**Kick-off: guarded 2.5 inch FPV quadcopter for filming**

Our customer is a brand that sells online to people who film indoors and close to others. They want a small quadcopter with ducted 2.5 inch propellers, flown from its live camera view. Plan for 10,000 a year.

It ships assembled, antennas fitted, and must fit 200 mm long, 180 mm wide and 95 mm high. Without its pack it weighs at most 230 g.

**Flight**
- Payload 150 g: a four-cell pack (14.8 V, 16.8 V full, up to 100 g and 28 mm wide) and a stripped action camera.
- At least 4 minutes' hover on 850 mAh without the action camera.
- Burst thrust at least twice the all-up weight at full payload.
- Camera tilt adjustable from level to 35° up. In a hover, no more than a fifth of the rotors' shake reaches the camera.

**Handling**
- Landings at 20 g with full payload, on grass or gravel, in dry weather.
- A 50 N sideways knock on the guard.
- 60 N on each side from the pack's strap, pulled tight; 30 N when plugging in.
- Three minutes switched on before take-off.
- Crashed propellers cause most returns. The owner must be able to change them, and reach the memory card, bind button and set-up socket, without opening the craft.

**It must take**
- Video unit: 32.5 x 30.5 x 14.5 mm, 10 W, four M1.6 threads on a 25.5 mm square.
- Its camera: 20 mm wide, 19.5 mm high, an M2 thread in each side.
- Flight electronics on the same 25.5 mm square.
- Receiver 18 x 11 x 3.2 mm with a T antenna; video antenna with a 3.2 mm stem.
- Pack with XT30 plug and 15 mm strap.
- USB-C plugs with overmoulds up to 12.35 x 6.5 mm.
- Action camera base on three M2 screws: two 15.6 mm apart, the third centred 19.9 mm behind them.

Processes and suppliers are open.

# The design

## What four small rotors must carry

I budget 193 g without the pack. The metal deck chosen below brings the piece estimate to 209 g, so the sums use that. With 150 g of payload the craft weighs 359 g, or 3.52 N: 0.88 N per rotor. A 20 g landing puts 0.15 x 20 x 9.81 = 29 N on the deck, taken as 30 N.

## Propellers under the deck

With a 115 mm wheelbase, neighbouring rotor axes are 81.3 mm apart. Between two 63 mm discs that leaves 18.3 mm.

| Choice | Options | Decision |
|---|---|---|
| Propellers | above or below the deck | Below. Above, a 28 mm pack on the deck would stand in an 18.3 mm gap. |
| 36 mm flight board | square to the craft or turned 45° | Turned. Square, its corners reach 22.1 mm along the diagonals even when rounded at 8 mm; the hull's inside stands at 21.3 mm. Turned, its flats lie at 18 mm. |
| Deck | carbon laminate or 7075-T6 | 7075-T6. Carbon is lighter, but the bracket screws would need nuts above the flight board. |
| Camera | rigid or on soft mounts | Soft. A rigid mount passes on all the shake. |

The price of pusher propellers is that the deck's struts cross their intake, and that the hubs' lower faces are only 13 mm above the ground. The rings' feet, at 10 mm, still lie below them.

## One deck takes every load

A 2.5 mm plate carries motors, guard, pack and camera. It gives an M2 thread six turns (2.5 / 0.4), enough for the brackets and the action camera's base. Two struts reach each motor, 4.6 to 5.5 mm wide. Each has a channel 3 mm wide and 1.5 mm deep milled from below, which saves mass.

I estimate 400 MPa of the alloy's 500 with 50 N on a motor, and arm modes at 265 and 295 Hz. Hover is 22,000 / 60 = 367 Hz, so the rotors run through these modes while spinning up. Both estimates need a test.

## Ducts that double as the hull

Four rings and the hull are one PC moulding. The bores are about 67 mm at their feet and widen upward, so the blade tips clear the hull's walls by 2.2 mm and the outer rings by about 4 mm. Toward the centre each duct rises to the deck and becomes the hull's wall, 1.8 to 1.9 mm thick, so no second wall takes up room. The width is 2 x (40.7 + 40) = 161 mm.

A separate belly cover carries the video unit and receiver. With it off, the electronics are open from below.

## Turning the rotors

Each propeller sits directly on a bought 1505 motor of 4300 KV. I estimate that 290 g in a hover takes 8 mN m per rotor. Torque rises with thrust.

| Per rotor | Needed | Available |
|---|---|---|
| Hover at 359 g | 8 x 359 / 290 = 9.9 mN m | 13 mN m steady |
| Burst | 2 x 9.9 = 19.8 mN m | 33 mN m peak |

At peak torque the four lift 290 x 33 / 8 = 1,196 g, 3.3 times the full weight. That is 2.9 N per rotor. A shim passes it to the inner ring of the lower of two 2 x 5 x 2.5 bearings, and the motor's base passes it to the deck.

Four motors at 15 A draw 60 A. The XT30 is sold as a 30 A plug, so the firmware allows 60 A for two seconds and then holds 30 A. How warm the plug gets is to be tested.

Hover at 309 g takes 8.5 mN m at about 22,700 rpm: 20 W per shaft, 81 W in all. At an assumed 70 % efficiency, plus 10 W for video, the pack gives 8.5 A. Using 80 % of 850 mAh, that lasts 4.8 minutes.

## A steady picture

The camera sits between two cheeks under a hood, and its two side screws hold the tilt by friction. The lens meets the guard at 11.5° down and the hood at 40° up.

The hood stands on four hollow silicone balls with 0.6 mm walls. I estimate that it bounces at 100 Hz and sways at 45 Hz. At 367 Hz the bounce passes 1 / (3.67² - 1) = 8 % of the shake. In a crash, sleeve nuts inside the balls catch under the deck.

## Strap, plug and sockets

Two brackets take the strap. At 60 N, 4.3 mm outside its screws, a bracket's floor sees 258 N mm. Its narrowest section, 11.5 x 1.5 mm, has a modulus of 4.3 mm³: 60 MPa.

The XT30 ends flush with the deck, on a small board of its own under a 7 mm standoff. Plugging in bends that board by 30 x 5.6 = 168 N mm; across the screw hole that is 60 MPa.

USB-C and the boot button are at the tail. The soft tail mount is cut back between its horns to 0.15 mm over the largest overmould. An opening about 14 mm wide in the rear right duct's wall reaches the card, and a 2 mm hole reaches the bind button.

## How each piece is made

| Piece | Material | Process and what it asks |
|---|---|---|
| Main plate | aluminium 7075-T6 | milled from both sides, anodised |
| Guard, belly cover | PC | injection moulded without slides; 1° draft, 3° where the guard's mould halves shut on each other |
| Camera hood | PC | injection moulded; a slide each side for the tilt screws |
| Propellers, two of each hand | PA6 | injection moulded; 0.45 mm trailing edge |
| Tail mount, receiver holder | TPU | injection moulded; the mount's mould opens along the antenna |
| Strap brackets | aluminium A380 | die cast with one slide, drilled, painted |
| Dampers, antenna loops, USB cap | silicone | pressed |
| Battery pad | CR rubber | die cut from self-adhesive strip |
| Flight, port and power boards | FR4 | placed and reflowed |

Motors, camera, video unit, receiver, antennas, connectors and fasteners are bought. Moulds and dies suit 10,000 a year; the deck's milling time has yet to be worked out. The guard takes 14 threaded inserts. Button head screws have dry nylon patches, because liquid thread lock crazes PC.

## Wiring, assembly and air

Three leads per motor run under the inner strut, drop through the flight board and are soldered from below. Two 16 AWG leads join it to the battery plug. The harnesses to the belly have loops, so that they plug in with the belly held 25 mm off.

The order is: motors, brackets and dampers on the deck; flight board; battery plug; guard with port board; tail and antennas; camera head; belly; propellers; pad. A propeller comes off with two screws from below.

Air enters by slots beside the video unit and leaves by a 20 x 10 mm notch in each front duct's wall. A 22 x 20 mm window bares the unit's base.

## Check against the memo

| Target | Verdict |
|---|---|
| 200 x 180 x 95 mm | Met: 178 x 161 x 83 mm with antennas |
| 230 g without pack | Not yet shown: the 209 g estimate leaves 21 g, and the strap isn't among its pieces. To be weighed complete; if too heavy, the deck must be lightened |
| 150 g payload | To be tested; 9.9 of 13 mN m in a hover |
| 4 minutes' hover | To be tested; 4.8 worked out |
| Twice the weight in thrust | To be tested; 3.3 worked out |
| Tilt from level to 35° | Met: 11.5° down to 40° up |
| A fifth of the shake | To be tested; 8 % worked out in bounce |
| 20 g landing, 50 N knock | To be tested; the feet take 0.359 x 20 x 9.81 = 70 N, and the stress in them and the guard must be worked out first |
| 60 N strap, 30 N plug | To be tested; 60 MPa in bracket and board |
| Three minutes switched on | To be tested; there is no fan, and 10 W x 180 s warms 28 g of aluminium by up to 71 K. If the video unit's maker doesn't allow that, it needs a fan or a low-power standby |
| Propellers, card, bind button and USB without opening | Met for propellers and bind button. The card lies about 9 mm inside its opening, so drawing it out by hand is to be tested. The largest USB plug is to be tested, with only 0.07 mm a side |
| Bought units, pack and action camera base | Met, but the widest pack has only 0.2 mm a side between the brackets, and the base's two front screws lie under the hood, which must come off to fit them |
| Dry weather, grass and gravel | Grass and gravel to be tested: the propeller screws' heads are 12 mm above the ground. If they foul, the feet must grow. Dry use only, since the hull is open to air and has no seals |

Weak spots:
- The alloy deck is heavier than carbon.
- The flight board's copper relies on the propellers' draught. In still air it would overheat at high current. The firmware disarms on a jammed propeller. This stays open until the board's heating at 30 A is worked out; it may need thicker copper.
- There is no fuse; pulling the XT30 isolates the pack. That can't be done in flight, so we must ask the customer whether to add one.
- The motor leads are soldered, so changing a motor means opening the belly.

design.py (build123d, millimetres) builds the pieces and their assembly, and ends with product, the parts list, where each made piece names the folder of its shop programs. Its other words: bodies: what moves as one, the first standing still; joins: how the copies of a body hold; joints: a tree, each at 0 in the pose drawn; holds_by: the pair that keeps a setting, or hand, or load; loose: taken away before the rest moves; stops: copies that meet at the end of a range; cables: drawn only; order: each copy with the way it comes from, and how far; show: about six seconds of the product at work; carries: the load of its use; yearly: how many are made in a year; spec: the ratings, loads, sizes and flows of such a product; drives: what moves each axis; tools: tool points with their payload; balances: it walks, flies, swims or balances. Part 1 of 2:

FILE: design.py
"""Guarded 2.5 inch pusher quadcopter for filming. x to the right, y to the nose, z up from the feet."""
import math
from functools import cache

from build123d import *


# ---- Layout
WHEELBASE = 115
ARM = WHEELBASE / 2 * math.cos(math.radians(45))  # rotor axes from the centre, along x and y
ROTORS = {"rear right": (1, -1), "front right": (1, 1), "rear left": (-1, -1), "front left": (-1, 1)}
PLATE_TOP, PLATE_T = 33, 2.5
PLATE_Z = PLATE_TOP - PLATE_T
STACK_PITCH = 25.5  # the standard square of flight boards and video units, here turned 45 degrees
STACK_R = STACK_PITCH * math.cos(math.radians(45))
SIDE_SCREW, TAIL_SCREW, NOSE_SCREW = (25.2, 0), (8.6, -59.5), (14, 67)
PORT_SCREW = (7.7, -64.9)
PIVOT_Y, PIVOT_Z, TILT = 64.4, 38.5, 10  # the camera's axis
DAMPER_X, DAMPER_PITCH = 14.7, 16
M2, M2_CLEAR, M2_FREE, M16, M16_CLEAR = 2, 2.2, 2.4, 1.6, 1.8  # the free fit takes up the guard's shrinkage over its length
DRAFT, SHUT_OFF = 1, 3  # degrees on a moulded face, and where a mould's halves shut on each other
GRIP = 0.3  # by which silicone and TPU are tighter than what they hold

# ---- Main plate
WAIST_R, PAD_R, MOTOR_PCD = 34.6, 7.3, 9
INNER_STRUT, REAR_STRUT, FRONT_STRUT = 5.5, 4.6, 5.2  # widths
REAR_STRUT_ANGLE, FRONT_STRUT_ANGLE, STRUT_LENGTH = 210, 132, 36
EAR_TIP, EAR_R = 27.5, 17  # the side ears, let into the guard's shoulders
PLATE_TAIL = [(0, -57), (3.5, -57), (3.5, -63), (13, -63), (13, -56), (0, -56)]
PLATE_NOSE = [(0, 43.2), (17.8, 53.7), (17.8, 66), (19, 68), (19, 74.2), (15.8, 77), (11, 77), (11, 56.5), (0, 56.5)]
PLATE_BLENDS = {8: [(7, 47)], 6: [(14, -18), (14, 18)], 5: [(18, -14), (18, 14)], 4: [(36, -46), (38, -34), (38, 34), (38, 47)], 3: [(10, -56), (11, 56.5)],
                1.5: [(34, -38), (33.5, -42), (34, 38), (34, 44), (18, 54), (19, 74), (16, 77)],
                1.1: [(18, 62), (19, 68.6), (11, 77), (3.5, -57), (3.5, -63), (13, -63), (13, -59)]}  # radius: the corners near these places
PLATE_EDGE = 0.3
MOUNT_HOLES = [(0, 31.8), (7.8, 51.7), (-7.8, 51.7)]  # tapped M2, for an action camera's base
POCKET_H, POCKET_D, CHANNEL_W, CHANNEL = 1.5, 28, 3, (10, 27)  # in its underside; a strut's channel runs so far from the motor's axis
PLUG_Y, PLUG_SCREW_Y = -52.3, -46.7
CSK_D = 4.5  # ISO 10642 M2

# ---- Guard
RING_Z, RING_TOP, PARTING = 10, 16, 14.5
RIM = [(RING_Z, 36.7, 66.8, -69.2, 73), (PARTING, 40, 67.4, -69.4, 74.6), (16.4, 39.6, 67.1, -69.35, 74.5), (38, 38.9, 66.5, -68.9, 73.8)]  # z, ring radius, bridge x, tail y, nose y
GAP = [(9, 36.2, 65, 6.1), (PARTING, 39.9, 64.8, 1.6), (22, 39.2, 65.4, 2.3)]  # the opening between two rings: z, ring radius, bridge x, apex radius
GAP_CORNER = 1.1
LIP = [(33.4, 9), (33.6, 10.7), (34.3, 12.4), (35.8, 14.1), (38, 15.6), (40.4, 16.8), (43, 17.9)]  # r, z of the bell mouth
WALL = [(33.4, 9), (33.7, 14), (33.95, 19.5), (34.2, 25), (34.5, 31), (34.8, 37), (35.1, 43)]  # r, z where the duct is the hull's wall
SHOULDER_RISE, NOSE_FALL = (74, 112), (222, 270)  # degrees round a duct, from outboard over the shoulder
TAIL_FACET, TAIL_FADE, TAIL_LIFT, FACET_TWIST = 226.5, 268, 0.6, 0.05  # the twist, in degrees a millimetre, is the facet's draft
SHOULDER = [(28.5, 33), (31.5, 32), (35, 29.5), (38.5, 26.1), (42, 22), (45, 19), (48.5, 17), (55, RING_TOP)]  # x, z
NOSE = [(16.5, PLATE_Z), (21, 26.4), (27, 22.2), (34, 18.2), (39, 16.5), (45, RING_TOP)]  # x, z
TAIL = [(17.5, 21), (26, 18.3), (33, 16.7), (42, RING_TOP)]  # x, z
POST_Y, POST_TOP, POST_SLOPE = -63.2, 35.9, 29
ROOM_R = (35.25, 36.4)  # inside of the hull's walls, below and above
ROOM = [(11.8, -67.5), (13.7, -65.5), (13.7, -55), (33, -12), (33, 12), (17.4, 55), (17.4, 71.8)]
SHOULDER_ROOF, NOSE_ROOF = (22.9, 28.5), (11, 26)  # x and z where each begins
WINDOW = [(-1, 29, 44.1, 6.4, 4.2), (17, 30, 43.6, 5, 2.8), (22.5, 30.3, 38.7, 4.6, 1.9), (34, 30.8, 37.6, 3.8, 1.1)]  # z, inner x, outer x, half widths there
OPENING_EDGE = 0.4  # rounds the rims of windows and gaps
NOSE_CORE = [(231, 22, 36.3), (238, 21.5, 36.4), (246, 18.5, 36.3), (254, 14.8, 36.2)]  # degrees round the duct, height, inner radius there
FOOT_X, FOOT_W, FOOT_L = 43.7, 4.2, 13
NOTCH_W, NOTCH_Z = 22, 19  # takes the tail mount
CAMERA_SILL = 29.5
LEAD_NOTCH, AIR_NOTCH = (5.6, 1.8), (20, 10)  # width and depth, under the inner struts: in the rear ducts' walls, and in the front ones'
SCREW_ROOM = (4.6, 2.2)  # diameter and depth, in the walls' tops under the action camera's holes
BOSS_D, INSERT_D, INSERT_L = 5, 3, 3

# ---- Belly cover
BELLY_T, BELLY_R, BELLY_PLAY = 1.5, 35.6, 0.3
BELLY_TOP = RING_Z + BELLY_T
VIDEO_L, VIDEO_W, VIDEO_H, VIDEO_Z, VIDEO_R, VIDEO_SOCKET = 32.5, 30.5, 14.5, 5.5, 3.5, 11
TUB_Z = VIDEO_Z - BELLY_T
TUB = [(29, 44, 34.1), (32, 50, 33.6)]  # half width, half length and radius about the rotors, at its floor and at its rim
KEEL_Y, KEEL_ROOT, KEEL_TIP, KEEL_WALL = 40, (13.4, 15), (7.4, 7), 1.4
WELL_D, VENT, VENT_PITCH = 4.2, (10, 2), 4.5
FLOOR_WINDOW, INLET = (22, 20), (22, 4)  # under the video unit, and along its sides
CARD_X, CARD_WAY = 5.5, (14, 12)  # the middle of its card slot and USB socket; the width and the top of the way to them
BIND_X, BIND_D = -5.4, 2  # a pin reaches its bind button through the seam of guard and cover
RX_Y, RX_L, RX_H, RX_T, HOLDER_WALL, HOLDER_H, PEG_D, BARB_D, PEG_Y = -33.5, 18, 11, 3.2, 1, 5, 2, 2.6, (-25.5, -29.5)
RX_SOCKET = 7.5

# ---- Battery pad and strap brackets
PAD_T, PAD_HOLE = 2, 4.5
PAD = [(0, 17.5, 0), (13.8, 17.5, 7), (13.8, -22.5, 8), (8.2, -28, 8), (5.6, -42.6, 4), (0, -42.6, 0)]  # x, y, corner radius
BRACKET_X, BRACKET_L, BRACKET_H, BRACKET_WALL, BRACKET_FLOOR = (14.2, 22.1), 23.2, 9.2, 2, 1.5
BRACKET_SCREW, BRACKET_WINDOW = (16.8, 7.2), (3.8, 7)
STRAP_SLOT, STRAP_Z = (16, 3.4), 4.5  # for a 15 mm strap

# ---- Motor 1505, from its mounting face
BELL_D, BELL_TOP, BELL_SEAM, BELL_END, SEAT_Z, SEAT_D = 18.5, -4.5, -9.5, -11.3, -12.5, 7.8
STATOR_D, STATOR_H, STATOR_TOP, TEETH, POLES = 15, 5, -4.7, 12, 14
TUBE_D, BASE_T, AIR_GAP, MAGNET_T = 6.2, 2.8, 0.2, 0.9
BEARING, BEARING_Z = (2, 5, 2.5), (-3.7, -10.1)
SHIM_D, END_PLAY = 2.8, 0.03  # the shim takes the thrust from the bell to the lower bearing's inner ring; the play at shim and clip
PROP_SHAFT, PROP_SCREWS = 1.5, 5

# ---- Propeller
PROP_D, HUB_D, HUB_H, BLADES = 63, 9.6, 5, 4
HUB_Z = PLATE_Z + SEAT_Z - HUB_H
BLADE = [(2.5, 2.9, 3.9, -3.1, 1, 3.2, 1.2), (5.5, 3.6, 4.3, -3.4, 0.6, 2.5, 0.8), (9, 5, 4.6, -4.7, 0.1, 1.7), (13, 6.1, 4.7, -6.1, -0.2, 1.35), (19, 6.3, 4.5, -6.1, -0.1, 1.15),
         (25, 5.6, 4.1, -5.5, 0.3, 1), (29, 4.9, 3.8, -5.1, 0.6, 0.9), (30.7, 4.2, 3.5, -4.9, 0.7, 0.85), (31.7, 2.6, 3, -4.8, 0.8, 0.8)]  # radius, leading edge y and z, trailing edge y and z, thickness; at the root, the trailing edge's too
TRAILING_EDGE = 0.45  # the thinnest that the mould fills
CAMBER, CREST = 0.04, 0.35  # the mean line's height and the thickest place, as shares of the chord

# ---- Camera, hood and dampers
CAMERA_W, CAMERA_H, CAMERA_R, CAMERA_BACK, CAMERA_FRONT, LENS_D, LENS_END = 20, 19.5, 6.2, -4.5, 5, 14, 14.5
HOOD_Z, HOOD_WALL, HOOD_FULL, EAR_T = 38, 1.2, 3.15, 2.3
HOOD = [(45.5, 8.4, 43.3), (50, 10.1, 47.7), (55, 11.4, 50), (60, 12, 51.3), (66, 12.3, 52.5), (72, 12.3, 53.2), (78, 12.1, 53.4)]  # y, half width, top
HOOD_BACK = [(50.4, HOOD_Z), (45.9, 47)]  # y, z of the rear rim
HOOD_FRONT = [(76.6, HOOD_Z), (76.4, 41), (72.8, 46.5), (70, 51.5), (68.7, 52.1), (68.7, 56)]  # y, z of the front rim
REAR_EAR = [(9, 50.5), (9.8, 50.5), (17.9, 54.6), (17.9, 59.3), (15.8, 61.3), (11.4, 61.3), (10.6, 55)]
FRONT_EAR = [(11.6, 67.5), (15.8, 67.5), (17.9, 69.5), (17.9, 74.4), (14.8, 76.3), (11.6, 76.3)]
PANEL, PANEL_R, GROOVE_W, GROOVE_H = [(4.6, 44), (5.6, 64.2)], 2.5, 0.5, 0.3  # half width and y, behind and in front
EAR_EDGE, EAR_BLEND, BLEND_Y = 0.45, 1, [(52, 60.8), (68, 75)]
HOOD_NOTCH = (6, 50.3)  # width, front end
LUG_W, LUG_X, ARCH_W, ARCH_TOP = 5, 11.6, 6.1, 42.2
BALL_D, NECK_D, BEAD_D, LIP_T, RECESS_D, RECESS_H = 6.2, 3.2, 3.7, 0.7, 5, 1.1
BALL_WALL, FOOT_NECK, FOOT_BORE, LIP_D = 0.6, 4.3, 3.3, 5.2  # a hollow ball, and its neck and lip in the plate
SLEEVE_D, SLEEVE_L, SLEEVE_FLANGE, SLEEVE_TRAVEL = 2.3, 10.5, (4.5, 0.6), 1  # the nut of a damper's screw; its flange across flats and thick
DAMPER_TOP = HOOD_Z + EAR_T - RECESS_H + LIP_T

# ---- Tail
MOUNT_TOP, MOUNT_FRONT, MOUNT_BACK, MOUNT_PANEL, MOUNT_SEAT = 35.9, -56.3, -69.7, 2, 1
ANTENNA_LEAN, SOCKET, SOCKET_W = 34, (-65.1, 38.3), 6.6  # y, z of the socket's mouth
STEM_D, STEM_IN, STEM_L, CAP_D, CAP_L = 3.2, 7, 32.3, 13, 18
SOCKET_SEAM, SOCKET_BLEND = (0.4, 0.3), 0.8  # width and depth of the line across its mouth
HORN_X, HORN_W, HORN_TIP, HORN_TOP, HORN_CREST, HORN_KNEE = 7.7, 4.4, (-77.2, 31.3), (-73, 36.6), (-68, 38.3), 24.6
TANG, TANG_BARB = (2.2, 3.4, 6), (0.6, 2)  # width, breadth and length; its barbs' height and length
LOOP_AT, LOOP_D, LOOP_W = (-77.9, 36.1), 9.8, 5
DIPOLE_BODY, DIPOLE_LEAN, DIPOLE_WIRE, DIPOLE_END, DIPOLE_SPAN = (20.8, 6, 3.2), 28, 1.1, (2.6, 11.4), 56.4
USB_Z, USB_W, USB_H, USB_L, USB_MOUTH, USB_SHELL = 18.8, 8.9, 3.2, 7.3, -69.2, 0.3  # USB-C receptacle
USB_LEG_X, USB_LEGS = 4.32, [(2.6, 1.4), (6.78, 1.7)]  # GCT USB4105: how far behind the mouth its shell's legs stand, and their slots' length
USB_PLUG, USB_PLUG_PLAY = (12.35, 6.5), 0.15  # the largest overmould that USB Type-C allows a plug
USB_CAP, CAP_NOSE, BOOT_SLOT = (10.6, 4.2, 1.1), 4.5, (3, 26)

# ---- Boards
BOARD_W, BOARD_R, BOARD_T, BOARD_Z, GROMMET_D, GROMMET_NECK, GROMMET_LIP = 36, 8, 1.6, 25.1, 4.5, 3, 1.6
PORT_T, PORT_R, PORT_Z, PORT_LEAD_Y, PORT_PITCH = 1, 0.8, USB_Z + USB_H / 2, -58, 1.5
PORT = [(5.6, -56.8), (5.6, -62.4), (10.6, -62.4), (10.6, -67.4), (7.4, -67.4), (5.4, -68.2)]
XT30, XT30_PITCH, XT30_HOLE = (10.2, 5.2, 9.5), 5, 2  # XT30 plug
POWER_W, POWER_Y, POWER_T = 8.8, (-55.3, -44), 1.6
POWER_Z = PLATE_TOP - XT30[2] - POWER_T
XT30_TAIL, STANDOFF_H = 2.4, PLATE_Z - POWER_Z - POWER_T  # the pins' ends, which take the battery leads
BOARD_CORNER = BOARD_W * math.cos(math.radians(45))
TONGUE = [(9.5, BOARD_CORNER - 9.5), (9.5, 20), (7.5, 24), (5.8, 28), (4.9, 31.2)]  # the flight board runs on into the hull's waist, before and behind
PHASE_HOLE, PHASE_PITCH, PHASE_D = 16.4, 3.25, 1.4  # outward, across and diameter
PACK_HOLE, PACK_D = (3, -28.4), 2.15
HARNESS_AT, HARNESS_PITCH, PORT_SOCKET_Y, SOCKET_H = (15.8, 8.4), 1.2, -23.6, 4.25  # a field of holes, outward and across; the JST-SH socket of the port board's lead
CAN_D, CAN_L, CAN_Y, LEG_PITCH, LEG_HOLE = 8, 11.5, 26.5, 3.5, 0.8
NUT_H, LOCK_NUT_H, WASHER = 1.6, 2.2, (5, 0.3)

BASE = (Align.CENTER, Align.CENTER, Align.MIN)
HUNG = (Align.CENTER, Align.CENTER, Align.MAX)


def polar(r, angle):
    return Vector(r * math.cos(math.radians(angle)), r * math.sin(math.radians(angle)))


def both(point):
    """A place on the right and its twin on the left."""
    return [(point[0], *point[1:]), (-point[0], *point[1:])]


def whole(half):
    """A symmetric outline from the corners of its right half."""
    return [*half, *[(-x, y) for x, y in reversed(half) if x]]


def nearest(sketch, point):
    return sketch.vertices().sort_by_distance(Vector(*point))[0]


def sharp(sketch):
    """The corners of a sketch at which its edges don't run on smoothly."""
    found = []
    for corner in sketch.vertices():
        ways = [e.tangent_at(t) for e in sketch.edges() for t in (0, 1) if (e.position_at(t) - Vector(corner)).length < 1e-5]
        if abs(ways[0].dot(ways[1])) < 0.99:
            found.append(corner)
    return found


def ease(angle, start, end):
    t = min(max((angle - start) / (end - start), 0), 1)
    return t * t * (3 - 2 * t)


MOTOR_AT = [(sx * ARM, sy * ARM) for sx, sy in ROTORS.values()]
MOTOR_HOLES = [polar(MOTOR_PCD / 2, a) for a in range(0, 360, 90)]
STACK_AT = [polar(STACK_R, a) for a in range(0, 360, 90)]
DAMPER_AT = [p for s in (-1, 1) for p in both((DAMPER_X, PIVOT_Y + s * DAMPER_PITCH / 2))]
BRACKET_AT = [p for s in (-1, 1) for p in both((BRACKET_SCREW[0], s * BRACKET_SCREW[1]))]
PLATE_SCREWS, BELLY_SCREWS = [[*both(SIDE_SCREW), *both(NOSE_SCREW), *both(last)] for last in (TAIL_SCREW, PORT_SCREW)]
BOSSES = [(p, foot, top) for at, foot, top in ((SIDE_SCREW, BELLY_TOP, PLATE_Z), (NOSE_SCREW, BELLY_TOP, PLATE_Z), (TAIL_SCREW, PLATE_Z - INSERT_L - 2.5, PLATE_Z),
                                               (PORT_SCREW, BELLY_TOP, PORT_Z)) for p in both(at)]
LEAN = Vector(0, -math.sin(math.radians(ANTENNA_LEAN)), math.cos(math.radians(ANTENNA_LEAN)))
SOCKET_PLANE = Plane((0, *SOCKET), x_dir=(1, 0, 0), z_dir=LEAN)
HORN_MID = Vector(0, *HORN_TIP) / 2 + Vector(0, *HORN_TOP) / 2


# ---------------------------------------------------------------- frame


@cache
def plate_blank():
    """The plate as routed, before its holes."""
    with BuildPart() as plate:
        with BuildSketch() as half:
            with Locations((0, (PLATE_TAIL[0][1] + PLATE_NOSE[-1][1]) / 2)):
                Rectangle(EAR_TIP + 1, PLATE_NOSE[-1][1] - PLATE_TAIL[0][1], align=(Align.MIN, Align.CENTER))
            with Locations(*MOTOR_AT[:2]):
                Circle(WAIST_R, mode=Mode.SUBTRACT)
            with BuildSketch(mode=Mode.SUBTRACT):  # rounds the side ear
                with Locations((EAR_TIP - EAR_R / 4, 0)):
                    Rectangle(EAR_R, 1.5 * EAR_R, align=(Align.MIN, Align.CENTER))
                with Locations((EAR_TIP - EAR_R, 0)):
                    Circle(EAR_R, mode=Mode.SUBTRACT)
            Polygon(*PLATE_TAIL, align=None)
            Polygon(*PLATE_NOSE, align=None)
            for sy, angle, width in ((-1, REAR_STRUT_ANGLE, REAR_STRUT), (1, FRONT_STRUT_ANGLE, FRONT_STRUT)):
                with Locations((ARM, sy * ARM)):
                    Circle(PAD_R)
                    Rectangle(STRUT_LENGTH, width, rotation=angle, align=(Align.MIN, Align.CENTER))
                    Rectangle(STRUT_LENGTH + 2, INNER_STRUT, rotation=180 + 45 * sy, align=(Align.MIN, Align.CENTER))
        extrude(amount=PLATE_T)
        for radius, corners in PLATE_BLENDS.items():
            upright = plate.edges().filter_by(Axis.Z)
            fillet([upright.sort_by_distance((*p, PLATE_T / 2))[0] for p in corners], radius)
        mirror(about=Plane.YZ)
        with BuildSketch():
            with Locations((0, PLUG_Y)):
                RectangleRounded(XT30[0] + 0.5, XT30[1] + 0.5, 1.1)
        extrude(amount=PLATE_T, mode=Mode.SUBTRACT)
    return plate.part


PLATE_HOLES = {M2: BRACKET_AT + MOUNT_HOLES,  # tapped
               M2_CLEAR: [(x + h.X, y + h.Y) for x, y in MOTOR_AT for h in MOTOR_HOLES],
               M2_FREE: PLATE_SCREWS,
               FOOT_NECK: DAMPER_AT}
PLATE_CHANNELS = [[Vector(sx * (ARM + polar(r, angle).X), sy * ARM + polar(r, angle).Y) for r in CHANNEL]
                  for sx, sy in ROTORS.values() for angle in (180 + 45 * sy, FRONT_STRUT_ANGLE if sy > 0 else REAR_STRUT_ANGLE)]
PLATE_SINKS = [(p.X, p.Y) for p in STACK_AT] + [(0, PLUG_SCREW_Y)]


@cache
def make_main_plate():
    blank = plate_blank()
    with BuildPart() as plate:
        add(blank)
        chamfer(plate.edges().group_by(Axis.Z)[-1], PLATE_EDGE)
        with BuildSketch():
            Circle(POCKET_D / 2)
            for start, end in PLATE_CHANNELS:
                SlotCenterPoint((start + end) / 2, end, CHANNEL_W)
        extrude(amount=POCKET_H, mode=Mode.SUBTRACT)
        for d, places in PLATE_HOLES.items():
            with Locations(*[(*p, PLATE_T) for p in places]):
                Hole(d / 2)
        with Locations(*[(*p, PLATE_T) for p in PLATE_SINKS]):
            CounterSinkHole(M2_CLEAR / 2, CSK_D / 2, counter_sink_angle=90)
    return plate.part


def bridge_circle(ring, x):
    """Centre and radius of the hollow arc through (x, 0) that touches both rings of the right side."""
    radius = ((x - ARM) ** 2 + ARM ** 2 - ring ** 2) / (2 * (ring - x + ARM))
    return Vector(x + radius, 0), radius


def rim_outline(z, ring, bridge, tail, nose):
    """The guard's outer edge at one height."""
    centre, radius = bridge_circle(ring, bridge)
    touch = Vector(ARM, ARM) + (centre - Vector(ARM, ARM)) * (ring / (ring + radius))
    back, front = [(ARM - math.sqrt(ring ** 2 - (abs(y) - ARM) ** 2), y) for y in (tail, nose)]
    arcs = [(back, (ARM + ring, -ARM), (touch.X, -touch.Y)), ((touch.X, -touch.Y), (bridge, 0), (touch.X, touch.Y)), ((touch.X, touch.Y), (ARM + ring, ARM), front)]
    right = [Edge.make_three_point_arc(*[(x, y, z) for x, y in arc]) for arc in arcs]
    left = [Edge.make_three_point_arc(*[(-x, y, z) for x, y in arc[::-1]]) for arc in arcs[::-1]]
    return Wire([*right, Edge.make_line(*both((*front, z))), *left, Edge.make_line(*both((*back, z))[::-1])])


def gap_outline(z, ring, bridge, apex):
    """The three-cornered opening between two rings and their bridge, at one height."""
    hub, (centre, radius) = Vector(ARM, ARM), bridge_circle(RIM[1][1], RIM[1][2])
    radius = centre.X - bridge
    tip = Vector(ARM + math.sqrt((ring + apex) ** 2 - ARM ** 2), 0)
    span, a, b = (centre - hub).length, ring + GAP_CORNER, radius + GAP_CORNER
    corner = hub + (centre - hub).normalized().rotate(Axis.Z, -math.degrees(math.acos((a * a + span ** 2 - b * b) / (2 * a * span)))) * a
    p, q, r = hub + (tip - hub).normalized() * ring, hub + (corner - hub).normalized() * ring, centre + (corner - centre).normalized() * radius
    side = [(p, hub + ((p + q) / 2 - hub).normalized() * ring, q), (q, corner + Vector(0.7, 0.7).normalized() * GAP_CORNER, r)]
    flip = lambda v: Vector(v.X, -v.Y)
    arcs = [(flip(p), tip - Vector(apex, 0), p), *side, (r, Vector(bridge, 0), flip(r)), *[[flip(v) for v in arc[::-1]] for arc in side[::-1]]]
    return Wire([Edge.make_three_point_arc(*[(v.X, v.Y, z) for v in arc]) for arc in arcs])


def duct_point(end, angle, level):
    """A point of the front (end = 1) or rear (-1) right duct, whose bell mouth rises into the hull's wall."""
    turn = angle % 360
    wall = ease(turn, *SHOULDER_RISE) * (1 - ease(turn, *NOSE_FALL) if end > 0 else angle > 360)
    (r, z), (wall_r, wall_z) = LIP[level], WALL[level]
    if end < 0 and angle < 360:  # the ring swells toward the tail block
        swell = max(1 - (angle - TAIL_FACET) / (TAIL_FADE - TAIL_FACET), 0) ** 2
        r, z = r + 0.2 * swell, z + (z - LIP[0][1]) * TAIL_LIFT * swell
    r, z = r + (wall_r - r) * wall, z + (wall_z - z) * wall
    at = polar(r, angle - FACET_TWIST * (z - RING_TOP) * (end < 0))
    return Vector(ARM + at.X, end * (ARM - at.Y), z)


@cache
def duct(end):
    """The air's way through one ring."""
    def ring(level, z=None):
        angles = [TAIL_FACET + 7.5 * k for k in range(49)]
        points = [duct_point(end, a, level) for a in angles]
        points = [Vector(p.X, p.Y, z or p.Z) for p in points]
        curve = Edge.make_spline(points[:-1] if end > 0 else points, periodic=end > 0, parameters=angles)
        return Wire([curve] if end > 0 else [curve, Edge.make_line(points[-1], points[0])])

    rings, lid = [ring(k) for k in range(len(LIP))], ring(-1, 50)
    skin = [*Shell.make_loft(rings).faces(), *Shell.make_loft([rings[-1], lid], ruled=True).faces()]
    return Solid(Shell([Face(rings[0]), *skin, Face(lid)])).fix()


def skyline(inner, curve, y0, y1):
    """What lies above the guard between two y: its top runs through inner, then along curve down to the rings."""
    with BuildPart() as sky:
        with BuildSketch(Plane.XZ.offset(-y1)):
            with BuildLine():
                Polyline(curve[-1], (90, RING_TOP), (90, 60), (0, 60), *inner, curve[0])
                start = (1, 0) if curve is SHOULDER else Vector(curve[1]) - Vector(curve[0])
                Spline(*curve, tangents=[start, (1, 0)])
            make_face()
            mirror(about=Plane.YZ)
        extrude(amount=y1 - y0)
    return sky.part


def window_outline(z, inner, outer, wide, narrow):
    with BuildSketch() as window:
        Polygon((inner, -wide), (outer, -narrow), (outer, narrow), (inner, wide), align=None)
        fillet(window.vertices(), 0.7)
    return Pos(0, 0, z) * window.face().outer_wire()


@cache
def hull_room():
    """The inside of the hull, between the four ducts."""
    low = RING_Z - 1
    with BuildPart() as room:
        with BuildSketch(Plane.XY.offset(low)):
            Polygon(*whole(ROOM), align=None)
        extrude(amount=PLATE_Z - low, taper=DRAFT)
        with Locations(*[(*p, low) for p in MOTOR_AT]):
            Cone(*ROOM_R, PLATE_Z - low, align=BASE, mode=Mode.SUBTRACT)
        for (x, z), y, length in ((SHOULDER_ROOF, 0, 30), (NOSE_ROOF, NOSE_SCREW[1], 20)):
            with Locations(*both((x + 10, y, z))):
                Box(20, length, 10, align=BASE, mode=Mode.SUBTRACT)
        for at, foot, top in BOSSES:
            with Locations((*at, foot)):
                Cone(BOSS_D / 2, BOSS_D / 2 + (top - foot) * math.tan(math.radians(0.8)), top - foot, align=BASE, mode=Mode.SUBTRACT)
        with BuildSketch(Plane.XY.offset(BELLY_TOP)):  # ties the port board's bosses to the tail wall
            with Locations(*both((PORT_SCREW[0], ROOM[0][1]))):
                Rectangle(2.6, 2.4)
        extrude(amount=NOTCH_Z - BELLY_TOP, taper=-DRAFT, mode=Mode.SUBTRACT)
        with Locations(Location((0, ROOM[0][1], BELLY_TOP), (-SHUT_OFF, 0, 0))):  # the tail wall's inside leans, for the mould shuts on it in the notch
            Box(30, 2, PLATE_Z, align=(Align.CENTER, Align.MAX, Align.MIN), mode=Mode.SUBTRACT)
    return room.part


def nose_core(more=0):
    """The groove that cores out a front ring from below, where it rises to the nose."""
    sections = []
    for k, (angle, top, inner) in enumerate(NOSE_CORE):
        lean = (k / (len(NOSE_CORE) - 1) - 0.5) * 1.2  # its ends have draft too
        corners = [(35.3 - more, RING_Z - 1, lean), (38.4 + more, RING_Z - 1, lean), (37.9 + more, top + more, 0), (inner - more, top + more, 0)]
        places = [Vector(r, -side, z) for r, z, side in corners]
        sections.append(Wire.make_polygon([p.rotate(Axis.Z, -angle - 2 * more * lean) + Vector(ARM, ARM) for p in places]))
    return Solid.make_loft(sections, ruled=True)


@cache
def video_ways():
    """The ways through the rear right duct's wall to the video unit's card, USB socket and bind button."""
    width, top = CARD_WAY
    with BuildPart() as ways:
        with BuildSketch(Plane.XZ.offset(VIDEO_W / 2 - 0.5)) as opening:
            with Locations((CARD_X, top)):
                Trapezoid(width + 0.6, top, 90 - 1.5 * DRAFT, align=(Align.CENTER, Align.MAX))
            fillet(opening.vertices().group_by(Axis.Y)[-1], 0.8)
            with Locations((BIND_X, RING_Z)):
                Circle(BIND_D / 2)
        extrude(amount=13)
    return [way.rotate(Axis.Z, 45) for way in ways.solids()]


def tail_notch():
    """It takes the tail mount and the USB socket, and leaves the port board's bosses standing."""
    with BuildPart() as notch:
        with BuildSketch(Plane.XZ.offset(-POST_Y - 1)):
            with Locations((0, NOTCH_Z)):
                Trapezoid(NOTCH_W + 0.6, 20, 90 - DRAFT / 1.2, rotation=180, align=(Align.CENTER, Align.MAX))
            with Locations((0, USB_Z + 1)):
                RectangleRounded(USB_W + 0.3, USB_H + 2.3, USB_H / 2)
        extrude(amount=10)
        with Locations(*both((*PORT_SCREW, PORT_Z))):
            Cylinder(BOSS_D / 2 + 0.2, PORT_Z - NOTCH_Z, align=HUNG, mode=Mode.SUBTRACT)
    return notch.part


def wall_notch(angle, width, depth):
    """A notch in the top of a duct's wall, on a diagonal."""
    with BuildPart() as notch:
        with BuildSketch(Plane(polar(WHEELBASE / 2 - WAIST_R, angle) + Vector(0, 0, PLATE_Z), x_dir=polar(1, angle + 90), z_dir=polar(1, angle))) as gap:
            Trapezoid(width, depth, 85, rotation=180, align=BASE[1:])
            fillet(gap.vertices().group_by(Axis.Y)[0], depth / 5)
        extrude(amount=3, both=True)
    return notch.part


@cache
def make_guard():
    tops = [skyline([(0, POST_TOP), (TAIL[0][0] - 0.3, POST_TOP)], TAIL, -90, POST_Y),
            skyline([(0, PLATE_Z), (TAIL[0][0] - 0.3, PLATE_Z)], TAIL, POST_Y, -ARM),
            skyline([(0, PLATE_Z), (EAR_TIP - 3.3, PLATE_Z), (EAR_TIP - 3.3, PLATE_TOP)], SHOULDER, -ARM, ARM),
            skyline([(0, PLATE_Z)], NOSE, ARM, 90)]
    gap = Solid.make_loft([gap_outline(*row) for row in GAP], ruled=True)
    window = Solid.make_loft([window_outline(*row) for row in WINDOW], ruled=True)
    room, tail, ways = hull_room(), tail_notch(), video_ways()
    notches = [wall_notch(angle, *(AIR_NOTCH if angle < 180 else LEAD_NOTCH)) for angle in range(45, 360, 90)]
    with BuildPart() as guard:
        add(Solid.make_loft([rim_outline(*row) for row in RIM], ruled=True))
        for top in tops:
            add(top, mode=Mode.SUBTRACT)
        with Locations(*both((EAR_TIP - EAR_R, 0, PLATE_Z))):  # seats of the plate's ears
            Cylinder(EAR_R + 0.35, 5, align=BASE, mode=Mode.SUBTRACT)
        with BuildSketch(Plane.XY.offset(RING_Z)):  # side feet
            with Locations(*both((FOOT_X, 0))):
                RectangleRounded(FOOT_W, FOOT_L, 1.7)
        extrude(amount=-RING_Z, taper=DRAFT)
        fillet(guard.edges().group_by(Axis.Z)[0], 0.8)
        for hollow in (duct(1), duct(-1), gap, window, nose_core()):
            add(hollow, mode=Mode.SUBTRACT)
            add(hollow.mirror(Plane.YZ), mode=Mode.SUBTRACT)
        walls = [side.shell() for opening in (gap, window) for side in (opening, opening.mirror(Plane.YZ))]
        on_top = [e for e in guard.edges() if abs(e.center().Y) < 10 and tops[2].shell().distance_to(e @ 0.5) < 0.01]
        fillet([e for e in on_top if any(wall.distance_to(e @ 0.5) < 0.01 for wall in walls)], OPENING_EDGE)
        add(room, mode=Mode.SUBTRACT)
        with Locations(Location((0, POST_Y - 0.3, POST_TOP), (POST_SLOPE, 0, 0))):  # the tail posts' sloping tops
            Box(40, 20, 5, align=BASE, mode=Mode.SUBTRACT)
        with BuildSketch(Plane((0, RIM[0][3], RING_Z + 1.5), x_dir=(1, 0, 0), z_dir=Vector(0, -1, 0).rotate(Axis.X, -25))):  # bevel under the tail wall, which runs out in the rings
            Trapezoid(56, 5, 20, align=(Align.CENTER, Align.MAX))
        extrude(amount=7, both=True, mode=Mode.SUBTRACT)
        add(tail, mode=Mode.SUBTRACT)
        with Locations((0, RIM[1][4], CAMERA_SILL)):  # room for the lens
            Box(2 * NOSE_ROOF[0] - 1, 10, 5, align=BASE, mode=Mode.SUBTRACT)
        with Locations(*both((NOSE_ROOF[0] - 0.5 + 7, DAMPER_AT[2][1] - 2.9, DAMPER_TOP - SLEEVE_L - SLEEVE_FLANGE[1] - SLEEVE_TRAVEL))):  # room for the front dampers' sleeves and a spanner
            Box(14, 10, 5, align=(Align.CENTER, Align.MIN, Align.MIN), mode=Mode.SUBTRACT)
        with Locations(*[(*p, PLATE_Z) for p in MOUNT_HOLES[1:]]):
            Cylinder(SCREW_ROOM[0] / 2, SCREW_ROOM[1], align=HUNG, mode=Mode.SUBTRACT)
        add([*notches, *ways], mode=Mode.SUBTRACT)
        for at, foot, top in BOSSES:  # cored through, with seats for threaded inserts
            with Locations((*at, foot)):
                Cone(M2_CLEAR / 2 + (top - foot) * math.tan(math.radians(0.8)), M2_CLEAR / 2, top - foot, align=BASE, mode=Mode.SUBTRACT)
                if at in BELLY_SCREWS:
                    Cylinder(INSERT_D / 2, INSERT_L, align=BASE, mode=Mode.SUBTRACT)
            with Locations((*at, top)):
                Cylinder(INSERT_D / 2, INSERT_L, align=HUNG, mode=Mode.SUBTRACT)
    return guard.part


def keel(y, inset, z0, z1):
    """A tapered foot on the centre line, or the hollow in it."""
    with BuildPart() as foot:
        for z in (z0, z1):
            w, l = [tip + (root - tip) * z / RING_Z - 2 * inset for root, tip in zip(KEEL_ROOT, KEEL_TIP)]
            with BuildSketch(Plane((0, y, z))):
                RectangleRounded(w, l, 0.4 * w)
        loft(ruled=True)
    return foot.part


def tub(inset=0, top=RING_Z):
    """The hull's bottom, whose sides run on from the ducts' walls, or what lies a given depth inside it."""
    def size(z):
        return [low + (high - low) * (z - TUB_Z) / (RING_Z - TUB_Z) for low, high in zip(*TUB)]

    floor = TUB_Z + inset
    with BuildPart() as body:
        for z in (floor, top):
            with BuildSketch(Plane.XY.offset(z)):
                Rectangle(*[2 * (half - 1.4 * inset) for half in size(z)[:2]])
        loft(ruled=True)
        with Locations(*[(*p, floor) for p in MOTOR_AT]):
            Cone(size(floor)[2] + inset, size(top)[2] + inset, top - floor, align=BASE, mode=Mode.SUBTRACT)
        fillet(body.edges().filter_by(lambda e: e.center().Z < top - 0.1), 2.2 - inset)
    return body.part


@cache
def make_belly_cover():
    outside, inside, ways = tub(), tub(BELLY_T, BELLY_TOP), video_ways()
    feet = [keel(y, 0, 0, RING_Z) for y in (-KEEL_Y, KEEL_Y)]
    hollows = [keel(y, KEEL_WALL, BELLY_T, BELLY_TOP) for y in (-KEEL_Y, KEEL_Y)]
    with BuildPart() as cover:
        with BuildSketch(Plane.XY.offset(RING_Z)) as outline:  # the flat tongues lie in the hull; the tub's rim bears under its walls
            Polygon(*whole(ROOM), align=None)
            offset(amount=-BELLY_PLAY, kind=Kind.INTERSECTION)
            with Locations(*MOTOR_AT):
                Circle(BELLY_R, mode=Mode.SUBTRACT)
            fillet(outline.vertices(), 0.8)
        extrude(amount=BELLY_T)
        add([outside, *feet])
        fillet(cover.edges().group_by(Axis.Z)[0], 0.8)
        add([inside, *hollows], mode=Mode.SUBTRACT)
        with Locations(*both((*SIDE_SCREW, VIDEO_Z))):  # wells of the side screws
            Cone(WELL_D / 2 + 1.3, WELL_D / 2 + 1.1, BELLY_TOP - VIDEO_Z, align=BASE)
        with Locations(*both((*SIDE_SCREW, TUB_Z))):
            Cone(WELL_D / 2 + 0.1, WELL_D / 2 - 0.1, RING_Z - TUB_Z, align=BASE, mode=Mode.SUBTRACT)
        with BuildSketch(Plane.XY.rotated((0, 0, 45))):  # bares the video unit's base, and lets air up its sides
            RectangleRounded(*FLOOR_WINDOW, 3)
            with Locations((0, (VIDEO_W + INLET[1]) / 2)):
                SlotOverall(*INLET)
            with Locations(*both(((VIDEO_L + INLET[1]) / 2, 0))):
                SlotOverall(*INLET, rotation=90)
        with BuildSketch():
            with Locations((0, PIVOT_Y - 3)):  # air inlet under the camera
                with GridLocations(0, VENT_PITCH, 1, 3):
                    SlotOverall(*VENT)
            with Locations(*STACK_AT):
                Circle(M16_CLEAR / 2)
            with Locations(*[(0, y) for y in PEG_Y]):
                Circle(PEG_D / 2)
            with Locations(*BELLY_SCREWS):
                Circle(M2_FREE / 2)
        extrude(amount=BELLY_TOP, mode=Mode.SUBTRACT)
        add(ways, mode=Mode.SUBTRACT)
    return cover.part


@cache
def make_receiver_holder():
    with BuildPart() as holder:
        with BuildSketch():
            RectangleRounded(RX_T + 2 * HOLDER_WALL, RX_L + 2 * HOLDER_WALL, HOLDER_WALL)
        extrude(amount=HOLDER_H, taper=0.6)
        with Locations((0, 0, HOLDER_WALL)):
            Box(RX_T - GRIP, RX_L - GRIP, HOLDER_H, align=BASE, mode=Mode.SUBTRACT)
        with Locations(*[(0, y - RX_Y) for y in PEG_Y]):
            Cylinder(PEG_D / 2, BELLY_T, align=HUNG)
            with Locations((0, 0, -BELLY_T)):  # barbs
                Cone(PEG_D / 2 - 0.2, BARB_D / 2, 1.4, align=HUNG)
    return holder.part


@cache
def make_battery_pad():
    with BuildPart() as pad:
        with BuildSketch() as outline:
            Polygon(*whole([(x, y) for x, y, r in PAD if x][::-1]), align=None)
            for x, y, r in PAD[1:-1]:
                fillet([nearest(outline, p) for p in both((x, y))], r)
            with Locations((0, STACK_R), (0, -STACK_R)):  # over the stack's screws
                Circle(PAD_HOLE / 2, mode=Mode.SUBTRACT)
            fillet(sharp(outline), 1)
        extrude(amount=PAD_T)
    return pad.part


def strap_slot(depth):
    """The strap's way through a bracket's wall, from outside; it flares outward."""
    with BuildPart() as slot:
        with BuildSketch(Plane((BRACKET_X[1] - BRACKET_WALL - 0.4, 0, STRAP_Z), x_dir=(0, 1, 0), z_dir=(1, 0, 0))):
            RectangleRounded(*STRAP_SLOT, 0.9)
        extrude(amount=depth, taper=-4)
    return slot.part


@cache
def make_strap_bracket(drilled=True):
    inner, outer = BRACKET_X
    slot = strap_slot(4)
    with BuildPart() as bracket:
        with BuildSketch():
            with Locations(((inner + outer) / 2, 0)):
                RectangleRounded(outer - inner, BRACKET_L, 0.8)
        extrude(amount=BRACKET_H, taper=1.7)
        with BuildSketch(Plane.XZ):  # the cheeks slope down to the pad
            Polygon((inner - 1, BRACKET_FLOOR + 0.6), (inner + 1, BRACKET_FLOOR + 0.6), (outer - BRACKET_WALL - 0.3, BRACKET_H + 0.2), (inner - 1, BRACKET_H + 0.2), align=None)
        extrude(amount=BRACKET_L, both=True, mode=Mode.SUBTRACT)
        chamfer([e for e in bracket.edges() if (e @ 0.5).Z > BRACKET_H / 2 and abs((e % 0.5).Z) < 0.95 and (abs((e @ 0.5).Y) > 1 or (e @ 0.5).X > outer - 1)], 0.4)
        with BuildSketch(Plane.XY.offset(BRACKET_FLOOR)):
            with Locations((outer - BRACKET_WALL - 0.3, 0)):
                RectangleRounded(12, BRACKET_L - 2 * BRACKET_WALL - 0.4, 0.9, align=(Align.MAX, Align.CENTER))
        extrude(amount=BRACKET_H, taper=-3, mode=Mode.SUBTRACT)
        with BuildSketch():  # over the stack's screw
            with Locations((STACK_R - 0.5, 0)):
                RectangleRounded(*BRACKET_WINDOW, 0.9)
        extrude(amount=BRACKET_FLOOR, taper=-5, mode=Mode.SUBTRACT)
        add(slot, mode=Mode.SUBTRACT)
        if drilled:
            with Locations(*[(*p, BRACKET_FLOOR) for p in BRACKET_AT[::2]]):
                Cylinder(M2_CLEAR / 2, BRACKET_FLOOR, align=HUNG, mode=Mode.SUBTRACT)
    return bracket.part


# ---------------------------------------------------------------- rotors


@cache
def make_motor_base():
    with BuildPart() as base:
        with BuildSketch() as foot:
            Circle(MOTOR_PCD / 2 + 0.3)
            with Locations(*MOTOR_HOLES):
                Circle(1.8)
            fillet(sharp(foot), 1)
        extrude(amount=-BASE_T)
        Cylinder(TUBE_D / 2 + 0.7, -STATOR_TOP, align=HUNG)
        Cylinder(TUBE_D / 2, -BEARING_Z[1], align=HUNG)
        Cylinder(BEARING[1] / 2 - 0.4, -SEAT_Z, align=HUNG, mode=Mode.SUBTRACT)
        Cylinder(BEARING[1] / 2, -BEARING_Z[0], align=HUNG, mode=Mode.SUBTRACT)
        with Locations((0, 0, BEARING_Z[1])):
            Cylinder(BEARING[1] / 2, BEARING[2], align=BASE, mode=Mode.SUBTRACT)
        with Locations(*MOTOR_HOLES):
            Cylinder(M2 / 2, BASE_T + 0.4, align=HUNG, mode=Mode.SUBTRACT)
    return base.part


@cache
def make_motor_stator():
    with BuildPart() as core:
        with BuildSketch(Plane.XY.offset(STATOR_TOP)):
            Circle(STATOR_D / 2)
            Circle(STATOR_D / 2 - 0.5, mode=Mode.SUBTRACT)
            with PolarLocations(STATOR_D / 2, TEETH, 180 / TEETH):
                Rectangle(2, 0.9, mode=Mode.SUBTRACT)
            with PolarLocations(STATOR_D / 2 - 2, TEETH):
                Rectangle(3.4, 1.1)
            Circle(TUBE_D / 2 + 1.1)
            Circle(TUBE_D / 2, mode=Mode.SUBTRACT)
        extrude(amount=-STATOR_H)
    return core.part


@cache
def make_motor_winding():
    with BuildPart() as coil:
        with BuildSketch(Plane((TUBE_D / 2 + 1.4, 0, STATOR_TOP - STATOR_H / 2), x_dir=(0, 1, 0), z_dir=(1, 0, 0))):
            RectangleRounded(2.2, STATOR_H + 1.8, 0.9)
            Rectangle(1.1, STATOR_H, mode=Mode.SUBTRACT)
        extrude(amount=2.35)
    with BuildPart() as winding:
        with PolarLocations(0, TEETH):
            add(coil.part)
        with Locations((0, 0, STATOR_TOP - STATOR_H - 0.1)):  # the phases' links
            Cylinder(TUBE_D / 2 + 1.9, 0.4, align=HUNG)
            Cylinder(TUBE_D / 2 + 1.5, 0.4, align=HUNG, mode=Mode.SUBTRACT)
    return winding.part


@cache
def make_motor_bearing():
    with BuildPart() as bearing:
        Cylinder(BEARING[1] / 2, BEARING[2], align=BASE)
        Cylinder(BEARING[0] / 2, BEARING[2], align=BASE, mode=Mode.SUBTRACT)
    return bearing.part


@cache
def make_motor_bell():
    r, bore, roof = BELL_D / 2, STATOR_D / 2 + AIR_GAP + MAGNET_T, STATOR_TOP - STATOR_H - 1.15
    with BuildPart() as bell:
        with BuildSketch(Plane.XZ):
            Polygon((BEARING[0] / 2, SEAT_Z), (SEAT_D / 2, SEAT_Z), (SEAT_D / 2 + 0.4, BELL_END - 0.6), (r - 0.7, BELL_END - 0.3), (r, BELL_END + 0.3),
                    (r, BELL_SEAM - 0.12), (r - 0.12, BELL_SEAM), (r, BELL_SEAM + 0.12), (r, BELL_TOP - 0.15), (r - 0.15, BELL_TOP), (bore, BELL_TOP),
                    (bore, roof), (SEAT_D / 2, roof), (SEAT_D / 2, BEARING_Z[1] - 0.15), (BEARING[0] / 2, BEARING_Z[1] - 0.15), align=None)
        revolve(axis=Axis.Z)
        with BuildSketch(Plane.XY.offset(SEAT_Z)):
            with PolarLocations(6.2, 6, 30):  # air windows
                RectangleRounded(3, 3.6, 1)
            with Locations(*both((PROP_SCREWS / 2, 0))):
                Circle(M2 / 2)
        extrude(amount=3, mode=Mode.SUBTRACT)
    return bell.part


@cache
def make_motor_magnets():
    inner = STATOR_D / 2 + AIR_GAP
    with BuildPart() as magnets:
        with BuildSketch(Plane.XY.offset(STATOR_TOP)):
            Circle(inner + MAGNET_T)
            Circle(inner, mode=Mode.SUBTRACT)
            with PolarLocations(inner, POLES):
                Rectangle(2 * MAGNET_T - 0.5, 0.7, mode=Mode.SUBTRACT)
        extrude(amount=-STATOR_H)
    return magnets.part


@cache
def make_motor_shaft():
    """With its shim and its clip."""
    r, hub, shim, clip = BEARING[0] / 2, BEARING_Z[1] - 0.15, BEARING_Z[1] - END_PLAY, BEARING_Z[0] + BEARING[2] + END_PLAY
    with BuildPart() as shaft:
        with BuildSketch(Plane.XZ):
            Polygon((0, SEAT_Z - 4.5), (PROP_SHAFT / 2 - 0.2, SEAT_Z - 4.5), (PROP_SHAFT / 2, SEAT_Z - 4.3), (PROP_SHAFT / 2, SEAT_Z), (r, SEAT_Z), (r, hub), (SHIM_D / 2, hub), (SHIM_D / 2, shim),
                    (r - 0.02, shim), (r - 0.02, clip), (r + 0.6, clip), (r + 0.6, clip + 0.4), (r, clip + 0.4), (r, -0.3), (0, -0.3), align=None)
        revolve(axis=Axis.Z)
    return shaft.part


def mean_line(row, x):
    """The middle of a blade's section, from its leading edge (x = 0) to its trailing edge (1): a parabola."""
    r, lead_y, lead_z, trail_y, trail_z = row[:5]
    chord = Vector(0, trail_y - lead_y, trail_z - lead_z)
    return Vector(r, lead_y, lead_z + 4 * CAMBER * chord.length * x * (1 - x)) + chord * x


def blade_section(row):
    """An aerofoil: an elliptic nose and a parabolic tail; thickness is taken along the shaft."""
    thick, edge = (*row, TRAILING_EDGE)[5:7]
    stations = [(k / 8) ** 2 for k in range(9)]
    half = [thick / 2 * math.sqrt(1 - (1 - x / CREST) ** 2) if x < CREST else thick / 2 - (thick - edge) / 2 * ((x - CREST) / (1 - CREST)) ** 2 for x in stations]
    sides = [Edge.make_spline([mean_line(row, x) + Vector(0, 0, way * h) for x, h in zip(stations, half)], parameters=list(range(9))) for way in (1, -1)]
    return Wire([*sides, Edge.make_line(sides[0] @ 1, sides[1] @ 1)])


@cache
def make_propeller_ccw():
    with BuildPart() as blade:
        add(Solid.make_loft([blade_section(row) for row in BLADE]))
        Cylinder(PROP_D / 2, 4 * HUB_H, mode=Mode.INTERSECT)
    with BuildPart() as propeller:
        Cylinder(HUB_D / 2, HUB_H, align=BASE)
        with PolarLocations(0, BLADES):
            add(blade.part)
        Cylinder(PROP_SHAFT / 2 + 0.03, HUB_H, align=BASE, mode=Mode.SUBTRACT)
        with Locations(*both((PROP_SCREWS / 2, 0))):
            Cylinder(M2_CLEAR / 2, HUB_H, align=BASE, mode=Mode.SUBTRACT)
    return propeller.part


@cache
def make_propeller_cw():
    other = make_propeller_ccw()
    with BuildPart() as propeller:
        add(other)
        mirror(about=Plane.XZ, mode=Mode.REPLACE)
    return propeller.part

# ---------------------------------------------------------------- camera


def hood_body(inset=0):
    """The hood's rounded body, or what lies a given depth under its skin."""
    wires = []
    for k, (y, half, top) in enumerate(HOOD):
        a, b = HOOD[max(k - 1, 0)], HOOD[min(k + 1, len(HOOD) - 1)]
        half, top = [v - inset * math.hypot(1, (b[i] - a[i]) / (b[0] - a[0])) for i, v in ((1, half), (2, top))]
        rays = [polar(1, 15 * n) for n in range(13)]
        rays = [v / (abs(v.X) ** HOOD_FULL + abs(v.Y) ** HOOD_FULL) ** (1 / HOOD_FULL) for v in rays]
        points = [Vector(v.X * half * (1 - 0.04 * v.Y), y, HOOD_Z - 1 + v.Y * (top - HOOD_Z + 1)) for v in rays]
        wires.append(Wire([Edge.make_spline(points, parameters=list(range(13))), Edge.make_line(points[-1], points[0])]))
    return Solid.make_loft(wires)


def hood_outline():
    """The hood from the side, between its two rims."""
    with BuildPart() as side:
        with BuildSketch(Plane.YZ):
            Polygon(*HOOD_FRONT, (HOOD_BACK[1][0], HOOD_FRONT[-1][1]), *HOOD_BACK[::-1], align=None)
        extrude(amount=30, both=True)
    return side.part


def pivot_seat(length):
    """The arch between the right ears, and the hole of the tilt screw in it."""
    with BuildPart() as seat:
        with BuildSketch(Plane((LUG_X, PIVOT_Y, ARCH_TOP), x_dir=(0, 1, 0), z_dir=(1, 0, 0))):
            RectangleRounded(ARCH_W - 0.2, ARCH_TOP - PIVOT_Z + LUG_W, 2.4, align=(Align.CENTER, Align.MAX))
        extrude(amount=length, taper=-1)
        with BuildSketch(Plane((CAMERA_W / 2, PIVOT_Y, PIVOT_Z), x_dir=(0, 1, 0), z_dir=(1, 0, 0))):
            Circle(M2_CLEAR / 2)
        extrude(amount=LUG_X - CAMERA_W / 2)
    return seat.part


def ear_blend(body, y0, y1):
    """The hollow blend from a right ear's top into the hood's skin."""
    top, wires = HOOD_Z + EAR_T, []
    for y in (y0, (2 * y0 + y1) / 3, (y0 + 2 * y1) / 3, y1):
        foot, head = [body.find_intersection_points(Axis((30, y, z), (-1, 0, 0)))[0][0] for z in (top, top + EAR_BLEND)]
        toe, crown = foot + Vector(EAR_BLEND, 0, -0.03), head - Vector(0.03, 0, 0)
        arc = Edge.make_three_point_arc(toe, foot + ((toe + crown) / 2 - foot) * 0.6, crown)
        wires.append(Wire([arc, *Wire.make_polygon([crown, foot - Vector(0.5, 0, 0.5), toe], close=False).edges()]))
    return Solid.make_loft(wires)


@cache
def make_camera_hood():
    outside, skin, middle, room = hood_body(), hood_body(GROOVE_H), hood_body(HOOD_WALL / 2), hood_body(HOOD_WALL)
    side, seat, blends = hood_outline(), pivot_seat(2), [ear_blend(outside, *run) for run in BLEND_Y]
    with BuildPart() as groove:  # the panel line
        with BuildSketch(Plane.XY.offset(HOOD_Z + 2)) as panel:
            Polygon(*whole(PANEL), align=None)
            fillet(panel.vertices().group_by(Axis.Y)[-1], PANEL_R)
            offset(amount=-GROOVE_W, mode=Mode.SUBTRACT)
        extrude(amount=20)
        add(skin, mode=Mode.SUBTRACT)
    with BuildPart() as lugs:  # the cheeks that hold the camera
        with BuildSketch(Plane.YZ.offset(CAMERA_W / 2)):
            with Locations((PIVOT_Y, PIVOT_Z + 5)):
                SlotCenterToCenter(10, LUG_W, rotation=90)
        extrude(amount=LUG_X - CAMERA_W / 2)
        mirror(about=Plane.YZ)
        with BuildPart(mode=Mode.INTERSECT):
            add(middle)
            with Locations((0, PIVOT_Y, ARCH_TOP)):
                Box(30, 10, 10, align=HUNG)
    with BuildPart() as ears:
        for corners in (REAR_EAR, FRONT_EAR):
            with BuildSketch(Plane.XY.offset(HOOD_Z)) as ear:
                Polygon(*corners, align=None)
                fillet([v for v in ear.vertices() if v.X > DAMPER_X], 1.5)
        extrude(amount=EAR_T)
        fillet(ears.edges().group_by(Axis.Z)[-1], EAR_EDGE)
        add(blends)
        mirror(about=Plane.YZ)
    with BuildPart() as hood:
        add(outside)
        add(side, mode=Mode.INTERSECT)
        add(ears.part)
        add(room, mode=Mode.SUBTRACT)
        add(groove.part, mode=Mode.SUBTRACT)
        with Locations((0, PIVOT_Y, ARCH_TOP - 2.6)):  # the skin is open beside the cheeks
            Box(30, ARCH_W - 0.4, 5, align=HUNG, mode=Mode.SUBTRACT)
        add(lugs.part)
        with BuildSketch(Plane.XY.offset(HOOD_Z)):
            with Locations((0, HOOD_NOTCH[1] - 5)):
                RectangleRounded(HOOD_NOTCH[0], 10, 0.8)
        extrude(amount=20, mode=Mode.SUBTRACT)
        add([seat, seat.mirror(Plane.YZ)], mode=Mode.SUBTRACT)
        with Locations(*[(*p, HOOD_Z + EAR_T - RECESS_H) for p in DAMPER_AT]):
            Cylinder(NECK_D / 2, 2 * EAR_T, mode=Mode.SUBTRACT)
            Cone(RECESS_D / 2 - 0.1, RECESS_D / 2 + 0.1, 10, align=BASE, mode=Mode.SUBTRACT)
    return hood.part


@cache
def make_damper():
    """z = 0 is the plate's top."""
    ball, top, neck, bead, foot, lip = HOOD_Z - PLATE_TOP, DAMPER_TOP - PLATE_TOP, NECK_D / 2, BEAD_D / 2, FOOT_NECK / 2, LIP_D / 2
    grip, bore, crown, under = (SLEEVE_D - GRIP) / 2, FOOT_BORE / 2, neck + BALL_WALL, -PLATE_T - LIP_T
    with BuildPart() as damper:
        with BuildSketch(Plane.XZ):
            with BuildLine():
                Polyline((crown, ball), (neck, ball), (neck, top - LIP_T), (bead, top - LIP_T), (bead, top - 0.4), (neck, top), (grip, top), (grip, ball - 0.5), (crown - 0.4, ball - 0.5))
                ThreePointArc((crown - 0.4, ball - 0.5), (BALL_D / 2 - BALL_WALL, ball / 2), (bore + 0.3, 0.5))
                Polyline((bore + 0.3, 0.5), (bore, 0.2), (bore, under), (lip - 0.4, under), (lip, -PLATE_T - 0.3), (lip, -PLATE_T), (foot, -PLATE_T), (foot, 0), (lip - 0.1, 0))
                ThreePointArc((lip - 0.1, 0), (BALL_D / 2, ball / 2), (crown, ball))
            make_face()
        revolve(axis=Axis.Z)
    return damper.part


@cache
def make_damper_sleeve():
    """z = 0 is its upper end. It sways with the hood, free in the ball; in a crash its flange catches under the plate."""
    flats, thick = SLEEVE_FLANGE
    with BuildPart() as sleeve:
        Cylinder(SLEEVE_D / 2, SLEEVE_L, align=HUNG)
        with BuildSketch(Plane.XY.offset(-SLEEVE_L)):
            RegularPolygon(flats / 2, 6, major_radius=False)
        extrude(amount=-thick)
        Cylinder(M16 / 2, SLEEVE_L - 1, align=HUNG, mode=Mode.SUBTRACT)
    return sleeve.part


@cache
def make_camera():  # its origin is on the tilt axis
    with BuildPart() as camera:
        with BuildSketch(Plane.XZ.offset(-CAMERA_FRONT)):
            RectangleRounded(CAMERA_W, CAMERA_H, CAMERA_R)
        extrude(amount=CAMERA_FRONT - CAMERA_BACK)
        chamfer(camera.edges().filter_by(Plane.XZ), 0.6)
        with BuildSketch(Plane.XZ.offset(-LENS_END)):
            Circle(LENS_D / 2)
        extrude(amount=LENS_END - CAMERA_FRONT)
        chamfer(camera.edges().group_by(Axis.Y)[-1], 0.6)
        with BuildSketch(Plane.XZ.offset(-LENS_END)):
            Circle(LENS_D / 2 - 1.5)
        extrude(amount=1.2, mode=Mode.SUBTRACT)
        with Locations((0, CAMERA_BACK, -2)):  # the cable's outlet
            Box(5, 2.2, 6, align=(Align.CENTER, Align.MAX, Align.CENTER))
        with Locations(*both((CAMERA_W / 2, 0, 0))):
            Cylinder(M2 / 2, 6, rotation=(0, 90, 0), mode=Mode.SUBTRACT)
    return camera.part


@cache
def make_camera_lens():
    with BuildPart() as lens:
        with BuildSketch():
            with BuildLine():
                Polyline((0, LENS_END - 0.1), (0, LENS_END - 1.2), (LENS_D / 2 - 1.5, LENS_END - 1.2), (LENS_D / 2 - 1.5, LENS_END - 0.9))
                TangentArc((0, LENS_END - 0.1), (LENS_D / 2 - 1.5, LENS_END - 0.9), tangent=(1, 0))
            make_face()
        revolve(axis=Axis.Y)
    return lens.part


# ---------------------------------------------------------------- tail


MOUNT_SKIN = [(MOUNT_FRONT, MOUNT_TOP), (POST_Y - 0.3, MOUNT_TOP), (MOUNT_BACK, PLATE_TOP - 0.5), (MOUNT_BACK, NOTCH_Z)]


def tang(x, more, depth):
    """An antenna loop's barbed tang, or its pocket in a horn."""
    (width, breadth, length), (barb, run) = TANG, TANG_BARB
    half = (breadth + more) / 2
    with BuildPart() as plug:
        with BuildSketch(Plane(HORN_MID + Vector(x, 0, 0), x_dir=LEAN.cross(Vector(1, 0, 0)), z_dir=(1, 0, 0))):
            Polygon(*whole([(half - 0.5, -depth), (half + barb, run - length - 0.5), (half + barb, run - length), (half, run - length), (half, 0.8)]), align=None)
        extrude(amount=(width + more) / 2, both=True)
    return plug.part
